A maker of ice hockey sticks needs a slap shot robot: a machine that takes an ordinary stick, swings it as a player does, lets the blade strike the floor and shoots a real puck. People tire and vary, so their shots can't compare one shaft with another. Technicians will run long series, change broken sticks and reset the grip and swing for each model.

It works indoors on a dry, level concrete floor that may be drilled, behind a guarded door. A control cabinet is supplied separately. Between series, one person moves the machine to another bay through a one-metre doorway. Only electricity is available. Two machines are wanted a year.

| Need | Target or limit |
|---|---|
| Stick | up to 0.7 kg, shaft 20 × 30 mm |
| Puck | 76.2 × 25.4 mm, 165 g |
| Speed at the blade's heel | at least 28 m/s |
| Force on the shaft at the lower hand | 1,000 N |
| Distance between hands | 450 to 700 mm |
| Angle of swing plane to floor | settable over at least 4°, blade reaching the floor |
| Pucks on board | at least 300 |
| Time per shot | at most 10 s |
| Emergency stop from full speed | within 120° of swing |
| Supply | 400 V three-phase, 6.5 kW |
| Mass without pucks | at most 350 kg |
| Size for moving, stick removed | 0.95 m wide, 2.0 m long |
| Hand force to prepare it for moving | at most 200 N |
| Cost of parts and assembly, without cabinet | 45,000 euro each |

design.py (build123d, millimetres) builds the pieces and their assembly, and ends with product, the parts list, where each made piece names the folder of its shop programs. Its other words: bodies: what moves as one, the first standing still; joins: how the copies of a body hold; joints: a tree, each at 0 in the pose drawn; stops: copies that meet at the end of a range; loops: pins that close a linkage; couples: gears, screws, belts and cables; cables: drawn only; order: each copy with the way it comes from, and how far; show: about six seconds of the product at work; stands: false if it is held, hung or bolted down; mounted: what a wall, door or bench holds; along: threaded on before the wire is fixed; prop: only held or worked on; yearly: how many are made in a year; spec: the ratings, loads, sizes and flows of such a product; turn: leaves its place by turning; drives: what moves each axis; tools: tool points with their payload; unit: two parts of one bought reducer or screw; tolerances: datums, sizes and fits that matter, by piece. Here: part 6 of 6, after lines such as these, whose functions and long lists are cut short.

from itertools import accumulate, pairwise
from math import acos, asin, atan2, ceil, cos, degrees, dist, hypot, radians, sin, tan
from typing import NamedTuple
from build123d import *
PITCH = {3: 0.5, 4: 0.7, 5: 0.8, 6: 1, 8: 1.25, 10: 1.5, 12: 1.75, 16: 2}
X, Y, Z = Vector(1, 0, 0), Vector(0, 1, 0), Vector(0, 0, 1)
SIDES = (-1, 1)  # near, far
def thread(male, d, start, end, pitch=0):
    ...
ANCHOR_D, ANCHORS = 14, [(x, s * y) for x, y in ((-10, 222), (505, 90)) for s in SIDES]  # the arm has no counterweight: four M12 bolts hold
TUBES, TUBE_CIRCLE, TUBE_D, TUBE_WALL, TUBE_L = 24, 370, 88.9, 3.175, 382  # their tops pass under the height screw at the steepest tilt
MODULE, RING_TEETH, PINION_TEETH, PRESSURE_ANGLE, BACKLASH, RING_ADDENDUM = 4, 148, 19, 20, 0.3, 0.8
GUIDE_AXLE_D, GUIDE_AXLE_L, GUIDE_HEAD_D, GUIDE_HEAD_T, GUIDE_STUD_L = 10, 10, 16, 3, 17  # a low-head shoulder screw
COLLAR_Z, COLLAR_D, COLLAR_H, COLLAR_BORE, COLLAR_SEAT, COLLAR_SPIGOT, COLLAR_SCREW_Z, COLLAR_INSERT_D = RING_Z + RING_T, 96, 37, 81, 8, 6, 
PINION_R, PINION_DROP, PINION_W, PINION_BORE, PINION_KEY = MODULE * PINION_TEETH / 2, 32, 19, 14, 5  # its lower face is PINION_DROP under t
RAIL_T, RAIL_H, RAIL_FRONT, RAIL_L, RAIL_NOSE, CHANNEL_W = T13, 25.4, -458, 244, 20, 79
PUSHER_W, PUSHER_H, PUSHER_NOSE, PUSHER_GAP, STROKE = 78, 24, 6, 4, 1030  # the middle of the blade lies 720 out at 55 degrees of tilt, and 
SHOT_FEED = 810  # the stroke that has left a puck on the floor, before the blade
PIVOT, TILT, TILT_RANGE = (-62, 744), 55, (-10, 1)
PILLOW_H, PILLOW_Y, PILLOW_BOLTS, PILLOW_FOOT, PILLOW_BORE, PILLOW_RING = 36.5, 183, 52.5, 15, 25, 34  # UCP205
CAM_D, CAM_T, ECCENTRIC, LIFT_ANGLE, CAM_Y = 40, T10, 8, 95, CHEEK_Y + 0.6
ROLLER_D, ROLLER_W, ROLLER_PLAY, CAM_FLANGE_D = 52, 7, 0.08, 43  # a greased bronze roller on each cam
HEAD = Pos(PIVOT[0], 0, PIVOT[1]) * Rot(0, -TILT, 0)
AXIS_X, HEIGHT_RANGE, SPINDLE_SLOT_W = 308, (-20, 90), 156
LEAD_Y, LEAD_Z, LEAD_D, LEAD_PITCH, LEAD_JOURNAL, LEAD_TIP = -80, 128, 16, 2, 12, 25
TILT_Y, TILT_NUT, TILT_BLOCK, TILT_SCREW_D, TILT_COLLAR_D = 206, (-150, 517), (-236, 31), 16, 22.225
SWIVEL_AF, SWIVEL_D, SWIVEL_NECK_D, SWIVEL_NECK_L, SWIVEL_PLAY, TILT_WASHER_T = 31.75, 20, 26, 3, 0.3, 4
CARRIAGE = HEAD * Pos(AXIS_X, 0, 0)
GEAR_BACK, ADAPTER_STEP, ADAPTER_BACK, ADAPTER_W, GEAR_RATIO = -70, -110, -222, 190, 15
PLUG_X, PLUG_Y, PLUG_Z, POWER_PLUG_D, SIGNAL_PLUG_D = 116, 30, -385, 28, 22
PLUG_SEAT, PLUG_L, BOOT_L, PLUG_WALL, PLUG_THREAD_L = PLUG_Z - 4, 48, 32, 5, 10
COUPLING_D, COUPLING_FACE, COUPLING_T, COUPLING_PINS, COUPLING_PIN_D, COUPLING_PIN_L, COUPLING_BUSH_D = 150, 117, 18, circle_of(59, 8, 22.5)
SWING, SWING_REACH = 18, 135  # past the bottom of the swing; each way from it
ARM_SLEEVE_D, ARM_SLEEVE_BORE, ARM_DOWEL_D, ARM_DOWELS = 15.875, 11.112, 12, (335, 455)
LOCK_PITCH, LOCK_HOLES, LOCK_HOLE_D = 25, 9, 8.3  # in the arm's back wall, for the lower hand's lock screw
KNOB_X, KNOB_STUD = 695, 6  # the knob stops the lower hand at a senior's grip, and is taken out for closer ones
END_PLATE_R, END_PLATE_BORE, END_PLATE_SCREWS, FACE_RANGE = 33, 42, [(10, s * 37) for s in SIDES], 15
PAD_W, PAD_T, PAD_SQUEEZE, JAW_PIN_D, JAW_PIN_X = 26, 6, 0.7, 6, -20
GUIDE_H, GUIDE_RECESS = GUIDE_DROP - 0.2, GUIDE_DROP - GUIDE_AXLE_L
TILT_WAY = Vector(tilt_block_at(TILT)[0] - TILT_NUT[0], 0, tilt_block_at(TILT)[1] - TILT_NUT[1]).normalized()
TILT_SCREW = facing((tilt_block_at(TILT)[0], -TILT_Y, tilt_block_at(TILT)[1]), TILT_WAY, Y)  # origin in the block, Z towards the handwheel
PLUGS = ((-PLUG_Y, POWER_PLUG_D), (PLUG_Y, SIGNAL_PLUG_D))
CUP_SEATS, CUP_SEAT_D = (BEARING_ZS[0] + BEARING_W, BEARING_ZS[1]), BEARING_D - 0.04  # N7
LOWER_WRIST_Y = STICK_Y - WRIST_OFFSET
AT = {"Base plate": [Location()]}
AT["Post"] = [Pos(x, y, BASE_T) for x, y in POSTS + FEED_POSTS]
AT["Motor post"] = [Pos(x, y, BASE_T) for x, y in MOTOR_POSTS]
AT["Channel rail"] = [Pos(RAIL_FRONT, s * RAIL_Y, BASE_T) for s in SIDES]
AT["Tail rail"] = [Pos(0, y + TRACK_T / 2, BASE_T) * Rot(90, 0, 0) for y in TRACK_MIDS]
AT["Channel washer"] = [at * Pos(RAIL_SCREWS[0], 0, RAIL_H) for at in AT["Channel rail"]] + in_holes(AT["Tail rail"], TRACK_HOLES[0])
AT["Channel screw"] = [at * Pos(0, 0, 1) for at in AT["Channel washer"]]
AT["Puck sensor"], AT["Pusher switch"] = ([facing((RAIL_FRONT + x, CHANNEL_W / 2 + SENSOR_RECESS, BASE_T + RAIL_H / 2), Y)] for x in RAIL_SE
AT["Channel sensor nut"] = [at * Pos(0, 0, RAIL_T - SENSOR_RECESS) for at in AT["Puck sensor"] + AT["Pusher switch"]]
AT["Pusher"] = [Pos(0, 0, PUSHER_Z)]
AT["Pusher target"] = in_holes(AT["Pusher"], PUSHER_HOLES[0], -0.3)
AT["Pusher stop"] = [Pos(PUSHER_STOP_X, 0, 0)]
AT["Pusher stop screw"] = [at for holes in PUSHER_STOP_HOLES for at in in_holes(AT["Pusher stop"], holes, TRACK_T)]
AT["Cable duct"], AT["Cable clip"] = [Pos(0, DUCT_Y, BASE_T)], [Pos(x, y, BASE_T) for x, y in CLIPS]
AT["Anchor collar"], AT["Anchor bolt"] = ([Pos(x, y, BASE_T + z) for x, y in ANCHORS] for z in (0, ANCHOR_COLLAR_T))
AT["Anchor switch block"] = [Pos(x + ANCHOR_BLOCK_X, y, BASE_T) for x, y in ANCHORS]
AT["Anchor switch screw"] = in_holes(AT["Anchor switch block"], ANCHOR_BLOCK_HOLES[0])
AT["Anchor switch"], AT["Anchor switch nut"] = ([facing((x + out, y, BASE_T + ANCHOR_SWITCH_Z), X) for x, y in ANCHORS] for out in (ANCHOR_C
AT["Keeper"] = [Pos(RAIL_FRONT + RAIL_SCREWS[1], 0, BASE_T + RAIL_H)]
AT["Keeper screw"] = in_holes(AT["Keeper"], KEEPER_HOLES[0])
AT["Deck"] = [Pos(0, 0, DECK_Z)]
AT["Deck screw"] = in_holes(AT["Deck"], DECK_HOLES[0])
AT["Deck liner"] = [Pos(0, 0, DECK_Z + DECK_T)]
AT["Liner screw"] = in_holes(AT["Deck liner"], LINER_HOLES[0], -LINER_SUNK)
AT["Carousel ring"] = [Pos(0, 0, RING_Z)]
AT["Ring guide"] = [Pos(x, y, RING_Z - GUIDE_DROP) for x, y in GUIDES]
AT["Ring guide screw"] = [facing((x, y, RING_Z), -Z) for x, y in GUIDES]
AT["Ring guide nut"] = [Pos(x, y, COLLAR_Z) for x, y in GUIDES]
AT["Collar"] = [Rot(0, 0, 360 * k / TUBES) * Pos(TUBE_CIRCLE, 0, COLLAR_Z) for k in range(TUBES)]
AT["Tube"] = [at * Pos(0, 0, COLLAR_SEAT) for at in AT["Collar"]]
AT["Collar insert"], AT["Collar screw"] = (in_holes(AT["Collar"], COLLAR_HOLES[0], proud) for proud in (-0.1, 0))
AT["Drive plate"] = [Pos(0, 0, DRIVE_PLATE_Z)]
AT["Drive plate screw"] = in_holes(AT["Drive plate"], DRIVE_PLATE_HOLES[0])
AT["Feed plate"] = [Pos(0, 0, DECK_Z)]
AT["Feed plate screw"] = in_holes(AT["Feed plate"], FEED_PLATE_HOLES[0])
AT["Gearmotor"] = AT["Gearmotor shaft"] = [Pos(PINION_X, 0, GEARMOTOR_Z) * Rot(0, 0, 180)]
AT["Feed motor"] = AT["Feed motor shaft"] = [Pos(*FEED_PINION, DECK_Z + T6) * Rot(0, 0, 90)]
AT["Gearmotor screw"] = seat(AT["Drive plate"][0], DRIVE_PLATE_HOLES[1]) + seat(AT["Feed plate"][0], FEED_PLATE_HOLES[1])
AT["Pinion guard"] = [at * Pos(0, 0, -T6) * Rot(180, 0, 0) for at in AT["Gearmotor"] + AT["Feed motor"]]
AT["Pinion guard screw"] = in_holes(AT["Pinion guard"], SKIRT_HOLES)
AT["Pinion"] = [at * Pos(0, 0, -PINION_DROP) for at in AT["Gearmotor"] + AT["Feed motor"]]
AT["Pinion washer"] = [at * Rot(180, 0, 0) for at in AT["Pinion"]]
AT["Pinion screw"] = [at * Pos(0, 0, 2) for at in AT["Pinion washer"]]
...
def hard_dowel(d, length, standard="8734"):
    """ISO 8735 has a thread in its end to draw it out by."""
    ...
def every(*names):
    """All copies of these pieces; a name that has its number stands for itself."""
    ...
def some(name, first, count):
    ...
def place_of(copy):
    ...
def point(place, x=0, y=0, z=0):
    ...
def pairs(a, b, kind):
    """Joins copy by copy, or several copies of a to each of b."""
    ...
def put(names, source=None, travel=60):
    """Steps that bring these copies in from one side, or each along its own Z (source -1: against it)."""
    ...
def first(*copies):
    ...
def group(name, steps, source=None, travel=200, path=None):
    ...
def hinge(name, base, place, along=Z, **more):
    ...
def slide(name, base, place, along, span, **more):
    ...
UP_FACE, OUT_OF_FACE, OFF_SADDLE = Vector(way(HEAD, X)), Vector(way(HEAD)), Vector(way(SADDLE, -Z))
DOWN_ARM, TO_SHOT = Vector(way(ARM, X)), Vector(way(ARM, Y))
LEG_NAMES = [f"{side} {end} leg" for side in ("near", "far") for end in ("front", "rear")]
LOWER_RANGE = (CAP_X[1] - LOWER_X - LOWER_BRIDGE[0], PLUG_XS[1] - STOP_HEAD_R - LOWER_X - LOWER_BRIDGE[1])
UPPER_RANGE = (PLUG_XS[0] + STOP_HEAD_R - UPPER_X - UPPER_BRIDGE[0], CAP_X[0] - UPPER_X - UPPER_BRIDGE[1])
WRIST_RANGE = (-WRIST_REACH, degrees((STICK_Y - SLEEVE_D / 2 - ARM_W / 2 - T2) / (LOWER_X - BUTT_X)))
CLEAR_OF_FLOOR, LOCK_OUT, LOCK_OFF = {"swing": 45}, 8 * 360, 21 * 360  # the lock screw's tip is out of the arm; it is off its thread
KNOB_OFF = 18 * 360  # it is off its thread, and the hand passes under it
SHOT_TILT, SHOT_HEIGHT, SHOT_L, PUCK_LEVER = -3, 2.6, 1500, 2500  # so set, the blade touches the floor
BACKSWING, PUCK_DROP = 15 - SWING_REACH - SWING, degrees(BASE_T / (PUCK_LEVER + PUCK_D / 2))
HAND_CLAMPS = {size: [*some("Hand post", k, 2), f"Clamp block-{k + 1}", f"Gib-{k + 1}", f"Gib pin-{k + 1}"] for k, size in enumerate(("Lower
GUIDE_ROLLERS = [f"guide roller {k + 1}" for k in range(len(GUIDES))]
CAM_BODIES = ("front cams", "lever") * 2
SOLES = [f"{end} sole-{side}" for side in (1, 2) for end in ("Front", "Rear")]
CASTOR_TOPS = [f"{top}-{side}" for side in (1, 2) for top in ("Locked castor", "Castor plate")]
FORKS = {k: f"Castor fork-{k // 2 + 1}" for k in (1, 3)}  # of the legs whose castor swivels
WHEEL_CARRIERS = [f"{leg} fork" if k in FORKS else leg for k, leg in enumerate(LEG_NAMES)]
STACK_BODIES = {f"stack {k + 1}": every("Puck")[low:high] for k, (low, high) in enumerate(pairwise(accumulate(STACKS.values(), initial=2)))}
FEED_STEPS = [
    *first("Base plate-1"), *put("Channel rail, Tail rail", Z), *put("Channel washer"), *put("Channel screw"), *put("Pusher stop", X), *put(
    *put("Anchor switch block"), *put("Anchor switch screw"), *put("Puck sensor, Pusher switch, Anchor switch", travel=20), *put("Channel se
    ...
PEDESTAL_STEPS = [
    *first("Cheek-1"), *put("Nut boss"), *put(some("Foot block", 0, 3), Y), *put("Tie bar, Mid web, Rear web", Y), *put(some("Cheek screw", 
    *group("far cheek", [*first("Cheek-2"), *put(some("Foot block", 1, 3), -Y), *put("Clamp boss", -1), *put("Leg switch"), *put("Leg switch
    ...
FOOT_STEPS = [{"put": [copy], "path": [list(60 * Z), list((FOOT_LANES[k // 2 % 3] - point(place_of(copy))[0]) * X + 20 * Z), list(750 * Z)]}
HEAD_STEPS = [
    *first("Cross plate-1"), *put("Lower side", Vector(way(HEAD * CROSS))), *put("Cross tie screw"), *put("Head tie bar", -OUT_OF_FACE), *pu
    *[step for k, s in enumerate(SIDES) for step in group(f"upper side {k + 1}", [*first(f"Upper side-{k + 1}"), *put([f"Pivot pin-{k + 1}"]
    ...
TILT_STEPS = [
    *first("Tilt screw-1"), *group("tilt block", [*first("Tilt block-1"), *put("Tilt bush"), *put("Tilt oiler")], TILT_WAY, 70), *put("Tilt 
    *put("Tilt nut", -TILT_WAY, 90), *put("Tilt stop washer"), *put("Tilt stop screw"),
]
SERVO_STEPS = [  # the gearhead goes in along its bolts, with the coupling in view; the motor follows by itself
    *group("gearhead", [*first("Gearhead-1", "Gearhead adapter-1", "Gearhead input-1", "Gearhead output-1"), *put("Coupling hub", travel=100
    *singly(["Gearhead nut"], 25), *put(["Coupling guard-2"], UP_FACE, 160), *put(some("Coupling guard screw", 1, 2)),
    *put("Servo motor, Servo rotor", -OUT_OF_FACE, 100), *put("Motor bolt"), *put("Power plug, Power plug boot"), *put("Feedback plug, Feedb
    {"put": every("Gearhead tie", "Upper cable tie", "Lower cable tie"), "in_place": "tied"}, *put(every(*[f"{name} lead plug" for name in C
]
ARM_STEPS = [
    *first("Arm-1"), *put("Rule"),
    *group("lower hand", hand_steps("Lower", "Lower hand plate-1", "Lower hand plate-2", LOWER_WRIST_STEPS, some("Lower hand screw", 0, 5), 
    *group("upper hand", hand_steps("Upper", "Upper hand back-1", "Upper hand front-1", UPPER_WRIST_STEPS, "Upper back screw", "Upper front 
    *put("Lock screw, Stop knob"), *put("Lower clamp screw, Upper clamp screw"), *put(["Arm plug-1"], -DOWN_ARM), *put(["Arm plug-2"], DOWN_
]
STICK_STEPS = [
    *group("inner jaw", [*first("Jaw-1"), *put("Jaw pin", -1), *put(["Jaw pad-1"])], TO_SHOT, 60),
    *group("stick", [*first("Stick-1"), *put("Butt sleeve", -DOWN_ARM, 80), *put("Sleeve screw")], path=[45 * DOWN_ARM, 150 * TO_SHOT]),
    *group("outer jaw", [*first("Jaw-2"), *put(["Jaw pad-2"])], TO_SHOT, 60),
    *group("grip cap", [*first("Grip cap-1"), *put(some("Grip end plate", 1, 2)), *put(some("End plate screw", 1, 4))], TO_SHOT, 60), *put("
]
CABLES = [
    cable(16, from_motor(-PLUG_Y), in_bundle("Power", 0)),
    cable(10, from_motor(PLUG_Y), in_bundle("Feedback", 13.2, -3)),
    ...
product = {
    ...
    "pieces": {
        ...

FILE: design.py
        "Servo motor": bought(SERVO, ALU, BLACK, 18000, [thread(True, d - PLUG_WALL, (PLUG_X, y, PLUG_SEAT), (PLUG_X, y, PLUG_SEAT - PLUG_THREAD_L), 1) for y, d in PLUGS]),
        "Servo rotor": bought(SERVO, C45, "steel", 6000),
        "Spindle housing": made("Spindle housing", C45, BLACKENED),
        "Gearhead output": bought(GEARHEAD, CRMO, "steel", 7500),
        "Coupling hub": made("Coupling hub", C45, BLACKENED),
        "Locking assembly": bought("keyless locking assembly 55x85, a cone clamp with 14 screws, 2270 N m", C45, "steel", 560),
        "Drive flange": made("Drive flange", C45, BLACKENED),
        "Spindle": made("Spindle", CRMO, "steel"),
        "Preload shim": bought("ground shim ring 90x100x1.5", "spring steel", "steel", 17),
        "Coupling bush": made("Coupling bush", "TPU", "orange plastic"),
        "Coupling pin": hard_dowel(COUPLING_PIN_D, COUPLING_PIN_L),
        "Flange screw": {"bought": "ISO4762 M8x35"},  # class 12.9
        "Flange dowel": hard_dowel(8, 30, "8735"),
        "Rotor plate": made("Rotor plate", "aluminium 7075-T6", WHITE),
        "Rotor screw": plated("ISO10642 M10x30"),
        "Rotor dowel": hard_dowel(10, 30),
        "Arm": made("Arm", ALU, "#1d1d2b anodised"),
        "Arm shoe": made("Arm shoe", ALU, BRIGHT),
        "Arm cap": made("Arm cap", ALU, WHITE),
        "Arm dowel": hard_dowel(ARM_DOWEL_D, 40),
        "Arm sleeve": made("Arm sleeve", "stainless steel 304", "stainless steel"),
        "Arm bolt": plated("ISO10642 M10x130"),
        "Arm plug": made("Arm plug", ALU, "black anodised"),
        "Arm end screw": plated("ISO4762 M6x16"),
        "Rule": made("Rule", "aluminium 5052-H32", BRIGHT),
        "Stop knob": bought("knurled knob 24 with stud M6x6", ALU, BRIGHT, 14, [thread(True, 6, (0, 0, 0), (0, 0, -KNOB_STUD))]),
        "Lower hand plate": made("Lower hand plate", ALU, BRIGHT),
        "Upper hand back": made("Upper hand back", ALU, BRIGHT),
        "Upper hand front": made("Upper hand front", ALU, BRIGHT),
        "Hand post": made("Hand post", ALU, BRIGHT),
        "Clamp block": made("Clamp block", ALU, BRIGHT),
        "Gib": made("Gib", "stainless steel 304", "stainless steel"),
        "Gib pin": {"bought": "ISO2338 5x16"},
        "Lower clamp screw": {"bought": "ISO4026 M5x20"},
        "Lock screw": plated("ISO4762 M8x25"),
        "Lower wrist bush": bought("flanged polymer bush 10x12x10", "acetal (POM)", "dark grey plastic", 1),
        "Lower wrist pin": hard_dowel(10, 20),
        "Upper clamp screw": {"bought": "ISO4026 M5x20"},
        "Upper wrist bush": bought("flanged polymer bush 10x12x10", "acetal (POM)", "dark grey plastic", 1),
        "Upper wrist pin": hard_dowel(10, 20),
        "Lower hand screw": plated("ISO7380 M5x20"),
        "Upper front screw": plated("ISO7380 M5x20"),
        "Upper back screw": plated("ISO10642 M5x20"),
        "Grip body": made("Grip body", ALU, BRIGHT),

        "Grip cap": made("Grip cap", ALU, BRIGHT),
        "Grip screw": plated("ISO4762 M5x25"),
        "Grip end plate": made("Grip end plate", ALU, BRIGHT),
        "End plate screw": plated("ISO7380 M4x8"),
        "Jaw": made("Jaw", "phosphor bronze", "bronze"),
        "Jaw pin": hard_dowel(JAW_PIN_D, 14),
        "Jaw pad": made("Jaw pad", "rubber", "black rubber"),
        "Upper ring": made("Upper ring", ALU, BRIGHT),
        "Upper liner": made("Upper liner", "stainless steel 304", "stainless steel"),
        "Stick": bought("composite ice hockey stick, senior, right", "carbon fibre", "white paint", 450),
        "Butt sleeve": made("Butt sleeve", ACETAL, "black plastic"),
        "Sleeve screw": {"bought": "ISO4026 M5x8"},
    },
    "bodies": {
        "base": every("Base plate"),
        "carousel": every("Carousel ring", "Ring guide screw", "Ring guide nut", "Collar", "Collar insert", "Tube", "Collar screw"),
        **{roller: [copy] for roller, copy in zip(GUIDE_ROLLERS, every("Ring guide"))},
        **STACK_BODIES,
        "pinion": every("Pinion-1", "Gearmotor shaft", "Pinion washer-1", "Pinion screw-1"),
        "feed pinion": every("Pinion-2", "Feed motor shaft", "Pinion washer-2", "Pinion screw-2"),
        "pusher": every("Pusher", "Pusher target"),
        "fed puck": ["Puck-1"],
        "shot puck": ["Puck-2"],
        "head": every("Pillow insert", "Insert screw", "Pivot pin", "Pivot washer", "Pivot screw", "Face plate", "Face dowel", "Face screw", "Face middle screw", "Barrel nut", "Upper guard", "Lower guard", "Guard screw", "Upper side", "Lower side",
                      "Cross plate", "Cross tie screw", "Upper side screw", "Travel stop", "Travel stop screw", "Head tie bar", "Head tie screw", "Belly plate", "Belly screw", "Guide rail", "Guide rail screw",
                      "Screw bracket", "Bracket screw", "Thrust seat", "Seat screw", "Seat dowel", "Thrust washer", "Thrust screw", "Thrust block", "Thrust bush", "Height lock",
                      "Tilt boss", "Boss screw", "Boss dowel", "Quadrant", "Quadrant screw"),
        "tilt nut": every("Tilt nut", "Swivel washer-1", "Swivel screw-1"),
        "tilt block": every("Tilt block", "Tilt bush", "Tilt oiler", "Swivel washer-2", "Swivel screw-2"),
        "tilt screw": every("Tilt screw", "Tilt handwheel", "Tilt wheel pin", "Tilt stop washer", "Tilt stop screw"),
        "height screw": every("Lead screw", "Thrust needles", "Height handwheel", "Height wheel pin"),
        "carriage": every("Runner", "Lead nut", "Carriage plate", "Runner screw", "Wall screw", "Tongue screw", "Carriage wall", "Nut tongue", "Lead nut screw", "Gearhead mount", "Mount washer", "Mount screw",
                          "Gearhead bolt", "Gearhead nut", "Motor bolt", "Power plug", "Feedback plug", "Swing switch", "Swing switch nut", "Housing screw", "Bearing cup", "Shaft seal", "Gearhead",
                          "Gearhead adapter", "Servo motor", "Spindle housing", "Wall dowel", "Tongue dowel", "Mount dowel", "Coupling guard", "Coupling guard screw",
                          "Nut stop screw", "Power plug boot", "Feedback plug boot", "Gearhead tie", "Upper cable tie"),
        "servo rotor": every("Servo rotor", "Gearhead input"),
        "arm": every("Gearhead output", "Coupling hub", "Drive flange", "Spindle", "Bearing cone", "Locking assembly", "Coupling bush", "Coupling pin", "Flange screw", "Flange dowel", "Rotor plate", "Rotor screw",
                     "Rotor dowel", "Arm", "Arm shoe", "Arm cap", "Arm bolt", "Arm plug", "Arm end screw", "Rule", "Preload shim", "Arm dowel", "Arm sleeve"),
        "lower hand": every("Lower hand plate", "Lower clamp screw", "Lower wrist bush", "Lower hand screw") + HAND_CLAMPS["Lower"],
        "lock screw": every("Lock screw"),
        "stop knob": every("Stop knob"),
        "lower wrist": every("Grip body", "Grip cap", "Grip screw", "Grip end plate", "End plate screw", "Lower wrist pin"),
        "stick": every("Jaw", "Jaw pin", "Jaw pad", "Stick", "Butt sleeve", "Sleeve screw"),
        "upper hand": every("Upper hand back", "Upper hand front", "Upper clamp screw", "Upper wrist bush", "Upper front screw", "Upper back screw") + HAND_CLAMPS["Upper"],
        "upper wrist": every("Upper ring", "Upper liner", "Upper wrist pin"),
        "front cams": every("Lift shaft-1", "Cam-1", "Cam-3", "Crank", "Link pin-1", "Link spacer-1", "Shaft washer-1", "Shaft washer-3", "Shaft screw-1", "Shaft screw-3"),
        "lever": every("Lift shaft-2", "Cam-2", "Cam-4", "Lift lever", "Lever grip", "Link pin-2", "Link spacer-2", "Shaft washer-2", "Shaft washer-4", "Shaft screw-2", "Shaft screw-4"),
        "link": every("Lift link"),
        **{f"{leg} roller": [f"Cam roller-{k + 1}"] for k, leg in enumerate(LEG_NAMES)},
        **{leg: [f"Leg plate-{k + 1}", SOLES[k], CASTOR_TOPS[k], *some("Gusset", k, 2), *some("Castor screw", k, 4)] for k, leg in enumerate(LEG_NAMES)},
        **{WHEEL_CARRIERS[k]: [fork] for k, fork in FORKS.items()},
        **{f"{leg} wheel": [f"Castor wheel-{k + 1}"] for k, leg in enumerate(LEG_NAMES)},
    },
    "joins": [
        *pairs("Collar", "Carousel ring", "glue"), *pairs("Shaft bush", "Cheek", "press"), ["Thrust bush-1", "Thrust seat-1", "press"], ["Thrust bush-2", "Thrust block-1", "press"],
        *pairs("Tilt bush", "Tilt block", "press"), *pairs("Height wheel pin", "Lead screw", "press"), *pairs("Tilt wheel pin", "Tilt screw", "press"),
        *pairs("Collar insert", "Collar", "press"),  # heat-set
        *[[copy, sole, "weld"] for k, sole in enumerate(SOLES) for copy in (f"Leg plate-{k + 1}", *some("Gusset", k, 2))], *pairs("Gusset", "Leg plate", "weld"), ["Nut boss-1", "Cheek-1", "weld"],  # MIG fillets
        *pairs("Foot block", "Cheek", "weld"), *pairs("Cable duct", "Base plate", "glue"), *pairs("Cable clip", "Base plate", "glue"), *pairs("Anchor collar", "Anchor bolt", "glue"), *pairs("Gearhead tie", "Gearhead adapter", "tie"),
        ["Clamp boss-1", "Cheek-2", "press"], *pairs("Boss dowel", "Lower side", "press"), *pairs("Gib pin", "Clamp block", "press"),
        *pairs("Locking assembly", "Gearhead output", "clamp"), *pairs("Locking assembly", "Coupling hub", "clamp"),
        *pairs("Saddle dowel", "Cheek", "press"), *pairs("Face dowel", "Upper side", "press"), *pairs("Seat dowel", "Thrust seat", "press"), *pairs("Wall dowel", "Carriage wall", "press"),
        *pairs("Tongue dowel", "Nut tongue", "press"), *pairs("Mount dowel", "Gearhead mount", "press"), *pairs("Arm dowel", "Rotor plate", "press"),
        ["Link pin-1", "Crank-1", "press"], ["Link pin-2", "Lift lever-1", "press"], *pairs("Lever grip", "Lift lever", "glue"),
        *pairs("Bearing cup", "Spindle housing", "press"), *pairs("Shaft seal", "Spindle housing", "press"), *pairs("Bearing cone", "Spindle", "press"), *pairs("Gearhead input", "Servo rotor", "clamp"),
        *pairs("Coupling bush", "Coupling hub", "press"), *pairs("Coupling pin", "Drive flange", "press"), *pairs("Flange dowel", "Spindle", "press"), *pairs("Rotor dowel", "Spindle", "press"),
        *pairs("Rule", "Arm", "glue"), *pairs("Lower wrist bush", "Lower hand plate", "press"), ["Upper wrist bush-1", "Upper hand back-1", "press"], ["Upper wrist bush-2", "Upper hand front-1", "press"],
        *pairs("Lower wrist pin", "Grip body", "press"), *pairs("Upper wrist pin", "Upper ring", "press"), *pairs("Upper liner", "Upper ring", "press"),
        ["Jaw pin-1", "Jaw-1", "press"], *pairs("Jaw pad", "Jaw", "glue"),
        *[[upper, lower, "rests"] for stack in STACK_BODIES.values() for lower, upper in pairwise(stack)],
    ],
    "joints": [
        hinge("tilt", "base", HEAD * Pos(0, -PILLOW_Y, 0), -Y, moves="head", range=list(TILT_RANGE), holds_by=["Clamp T-nut-1", "Quadrant-1"], after=CLEAR_OF_FLOOR),
        hinge("tilt nut", "base", AT["Tilt nut"][0]),
        {**hinge("tilt screw", "tilt nut", TILT_SCREW), "type": "turn-slide"},
        hinge("tilt block", "head", AT["Tilt block"][0]),
        hinge("height screw", "head", AT["Lead screw"][0], range=[360 * h / LEAD_PITCH for h in HEIGHT_RANGE], holds_by=["Height lock-1", "Lead screw-1"], after=CLEAR_OF_FLOOR),
        slide("height", "head", AT["Runner"][0], X, HEIGHT_RANGE, moves="carriage", holds_by=["Lead screw-1", "Lead nut-1"], after=CLEAR_OF_FLOOR),
        hinge("swing", "carriage", CARRIAGE * Pos(0, 0, CUP_SEATS[1]), moves="arm", range=[-SWING_REACH - SWING, SWING_REACH - SWING]),
        hinge("servo rotor", "carriage", CARRIAGE * Pos(0, 0, ADAPTER_BACK)),
        slide("lower hand", "arm", LOWER_HAND, X, LOWER_RANGE, holds_by=["Gib-1", "Arm-1"], after={**CLEAR_OF_FLOOR, "lock screw": LOCK_OUT, "stop knob": KNOB_OFF}),  # in the swing the lock screw takes its pull
        {**hinge("lock screw", "lower hand", AT["Lock screw"][0], range=[0, LOCK_OFF], comes_out=True), "type": "screw", "pitch": PITCH[8]},
        {**hinge("stop knob", "arm", AT["Stop knob"][0], range=[0, KNOB_OFF], comes_out=True), "type": "screw", "pitch": PITCH[6]},
        hinge("lower wrist", "lower hand", LOWER_HAND * Pos(0, LOWER_WRIST_Y, 0), range=list(WRIST_RANGE), holds_by="load", after={**CLEAR_OF_FLOOR, "upper hand": -115}),
        hinge("blade face", "lower wrist", LOWER_GRIP, X, moves="stick", range=[-FACE_RANGE, FACE_RANGE], holds_by=["Grip cap-1", "Jaw-2"], after=CLEAR_OF_FLOOR),
        slide("upper hand", "arm", UPPER_HAND, X, UPPER_RANGE, holds_by=["Gib-2", "Arm-1"]),
        hinge("upper wrist", "upper hand", UPPER_GRIP, holds_by="load", after={"upper hand": -70}),
        hinge("carousel", "base", AT["Carousel ring"][0]),
        *[hinge(roller, "carousel", at * Pos(0, 0, GUIDE_H - GUIDE_AXLE_L / 2)) for roller, at in zip(GUIDE_ROLLERS, AT["Ring guide"])],
        *[slide(name, "carousel", place_of(stack[0]), Z, (0, TUBE_L + COLLAR_H), loose=True) for name, stack in STACK_BODIES.items()],
        hinge("pinion", "base", AT["Gearmotor"][0]),
        slide("pusher", "base", AT["Keeper"][0] * Pos(0, 0, -RAIL_H / 2), -X, (0, STROKE)),
        hinge("feed pinion", "base", AT["Feed motor"][0]),
        # Pucks are free: the one in the channel slides out and drops off the base
        {**hinge("fed puck", "base", AT["Puck"][0] * Pos(PUCK_LEVER, 0, 0), -X, about=list(-Y), range={"slide": [0, STROKE], "turn": [-2, PUCK_DROP]}, loose=True, after={"shot puck": SHOT_L}), "type": "turn-slide"},
        slide("shot puck", "base", AT["Puck"][1], -Y, (0, SHOT_L), loose=True),
        hinge("castor lift", "base", AT["Lift shaft"][1], moves="lever", range=[0, LIFT_ANGLE], holds_by="hand"),  # for transport, with the anchor bolts out; raised, the lever stays past dead centre
        hinge("front cams", "base", AT["Lift shaft"][0]),
        hinge("link", "lever", AT["Link pin"][1]),
        *[slide(leg, "base", AT["Leg plate"][k], Y, (-ECCENTRIC, 0)) for k, leg in enumerate(LEG_NAMES)],
        *[hinge(f"{leg} roller", CAM_BODIES[k], AT["Cam"][k] * Pos(0, 0, ROLLER_W / 2)) for k, leg in enumerate(LEG_NAMES)],
        *[hinge(WHEEL_CARRIERS[k], LEG_NAMES[k], CASTORS[k] * Pos(0, 0, -12)) for k in FORKS],
        *[hinge(f"{leg} wheel", WHEEL_CARRIERS[k], AT["Castor wheel"][k]) for k, leg in enumerate(LEG_NAMES)],
    ],
    "loops": [
        *[{"between": ["tilt screw", "tilt block"], "at": point(TILT_SCREW, z=s * SWIVEL_AF / 2), "axis": list(TILT_WAY)} for s in SIDES],  # one at each bush
        {"between": ["link", "front cams"], "at": point(AT["Link pin"][0]), "axis": list(Y)},
        *[{"between": [leg, f"{leg} roller"], "type": "slot", "at": point(AT["Cam"][k], z=ROLLER_W / 2), "axis": list(Y), "along": list(X)} for k, leg in enumerate(LEG_NAMES)],
    ],
    "couples": [
        {"follows": "servo rotor", "drive": "swing", "ratio": GEAR_RATIO, "between": ["Gearhead input-1", "Gearhead output-1"], "unit": True},
        {"follows": "pinion", "drive": "carousel", "ratio": RING_TEETH / PINION_TEETH, "between": ["Pinion-1", "Carousel ring-1"]},
        {"follows": "feed pinion", "drive": "pusher", "ratio": degrees(1 / PINION_R), "between": ["Pinion-2", "Pusher-1"]},
        {"follows": "tilt screw.turn", "drive": "tilt screw.slide", "ratio": 360 / PITCH[TILT_SCREW_D], "between": ["Tilt screw-1", "Tilt nut-1"]},
        {"follows": "height", "drive": "height screw", "ratio": LEAD_PITCH / 360, "between": ["Lead nut-1", "Lead screw-1"], "unit": True},
    ],
    "stops": [
        *[{"joint": "tilt", "at": end, "between": ["Quadrant-1", "Clamp T-nut-1"]} for end in TILT_RANGE],
        {"joint": "tilt", "at": TILT_RANGE[0], "between": ["Tilt stop washer-1", "Tilt nut-1"]},
        {"joint": "tilt", "at": TILT_RANGE[1], "between": ["Tilt screw-1", "Tilt nut-1"]},
        *[{"joint": "height", "at": end, "between": ["Carriage plate-1", "Travel stop-1"]} for end in HEIGHT_RANGE],
        *[{"joint": "lower hand", "at": end, "between": ["Lower hand plate-2", stop]} for end, stop in zip(LOWER_RANGE, ("Arm cap-1", "Arm end screw-4"))],
        *[{"joint": "upper hand", "at": end, "between": ["Upper hand front-1", stop]} for end, stop in zip(UPPER_RANGE, ("Arm end screw-3", "Arm cap-1"))],
        *[{"joint": "lower wrist", "at": end, "between": pair} for end, pair in zip(WRIST_RANGE, (["Grip body-1", "Hand post-2"], ["Butt sleeve-1", "Rule-1"]))],
        *[{"joint": "pusher", "at": end, "between": ["Pusher-1", stop]} for end, stop in ((0, "Pusher stop-1"), (STROKE, "Channel rail-2"))],
        *[{"joint": "blade face", "at": s * FACE_RANGE, "between": ["Jaw pin-1", "Grip body-1"]} for s in SIDES],
        {"joint": "castor lift", "at": LIFT_ANGLE, "between": ["Cam roller-2", "Leg plate-2"]},
        {"joint": "castor lift", "at": 0, "between": ["Lift lever-1", "Lever stop-1"]},
    ],
    "drives": [
        {"joint": "swing", "by": ["Servo motor-1", "Servo rotor-1"], "rated": round(MOTOR_RATED * GEAR_RATIO * GEAR_EFFICIENCY), "peak": round(MOTOR_PEAK * GEAR_RATIO * GEAR_EFFICIENCY),
         "speed": 6 * MOTOR_RPM / GEAR_RATIO, "brake": True},
        {"joint": "carousel", "by": ["Gearmotor-1", "Gearmotor shaft-1"], "rated": 315, "peak": 420, "speed": 8.5},  # a full magazine on the liner asks about 140, with the rollers' drag
        {"joint": "pusher", "by": ["Feed motor-1", "Feed motor shaft-1"], "rated": 118, "peak": 235, "speed": 530},  # a full stack asks about 45
    ],
    "tools": [{"on": "Grip body-1", "at": point(LOWER_GRIP), "payload_kg": 0.7}],  # the heaviest stick
    "tolerances": {"together": [  # their dowel holes are reamed through both pieces at assembly
        ["Cheek", "Saddle"], ["Upper side", "Face plate"], ["Lower side", "Tilt boss"], ["Lower side", "Quadrant"], ["Carriage wall", "Carriage plate"], ["Gearhead mount", "Carriage wall"],
        ["Spindle", "Drive flange"], ["Spindle", "Rotor plate"], ["Rotor plate", "Arm shoe"], ["Rotor plate", "Arm"], ["Arm shoe", "Arm"],
    ]},
    "cables": CABLES,
    "stands": False,
    "mounted": every("Base plate", "Anchor bolt"),

    "order": [
        *FEED_STEPS, *group("pedestal", PEDESTAL_STEPS, Z, 800), *FOOT_STEPS, *put("Saddle", OFF_SADDLE), *put("Saddle dowel"), *put("Saddle screw"),
        *group("head", HEAD_STEPS, OFF_SADDLE, 300), *put("Pillow washer", travel=10), *put("Pillow bolt"), *put("Pillow nut", travel=20),
        *group("tilt screw", TILT_STEPS, -Y, 140), {"put": ["Swivel washer-1"], "path": [list(60 * Y), list(720 * X)]}, *put(["Swivel screw-1"], travel=30),
        *[{"put": [copy], "path": [list(100 * Y), list(125 * UP_FACE + 100 * OUT_OF_FACE), list(250 * Y)]} for copy in ("Swivel washer-2", "Swivel screw-2")],
        *put("Clamp T-nut", -1, 20), *put("Clamp washer", travel=10), *put("Clamp bolt", travel=70),         *[step for k in range(len(ANCHORS)) for step in group(f"anchor {k + 1}", [*first(f"Anchor bolt-{k + 1}"), *put([f"Anchor collar-{k + 1}"], -1)], Z, 40)], *SERVO_STEPS,
        *put("Rotor dowel"), *put("Rotor plate"), *put("Rotor screw"), *put("Arm dowel"), *put("Arm shoe"), *group("arm", ARM_STEPS, OUT_OF_FACE, 100),
        *put("Arm sleeve", travel=100), *put("Arm cap"), *put("Arm bolt", travel=150), *STICK_STEPS,
    ],
    "show": [
        {"move": {"height screw": 360 * 60 / LEAD_PITCH, "tilt": SHOT_TILT, "lock screw": LOCK_OUT}, "seconds": 0.7},
        {"move": {"lower hand": -LOCK_PITCH, "upper hand": -LOCK_PITCH, "blade face": 5}, "seconds": 0.3},
        {"move": {"lock screw": 0, "swing": BACKSWING}, "seconds": 0.8},
        {"move": {"height screw": 360 * SHOT_HEIGHT / LEAD_PITCH}, "seconds": 0.5},
        {"move": {"swing": -SWING - 5}, "seconds": 0.25},
        {"move": {"swing": 0, "shot puck": SHOT_L}, "seconds": 0.1},
        {"move": {"swing": SWING_REACH - SWING - 25}, "seconds": 0.25},
        {"move": {"swing": BACKSWING}, "seconds": 0.9},
        {"move": {"pusher": SHOT_FEED, "fed puck.slide": SHOT_FEED - PUSHER_GAP}, "seconds": 1.6},
        {"move": {"fed puck.turn": PUCK_DROP}, "seconds": 0.05},
        {"move": {"pusher": 0, "carousel": 360 / TUBES}, "seconds": 1.8},  # the front tube is empty
    ],
    "spec": {"grams": 300000,
             "volts": 400, "watts": 6500,
             "loads": [{"on": "Grip body-1", "newtons": 1000, "way": list(-TO_SHOT), "at": point(LOWER_GRIP)},  # the shaft, bent until it breaks
                       {"on": "Grip body-1", "newtons": 1450, "way": list(DOWN_ARM), "at": point(LOWER_GRIP)}]},  # the lower hand's own pull at full speed
}
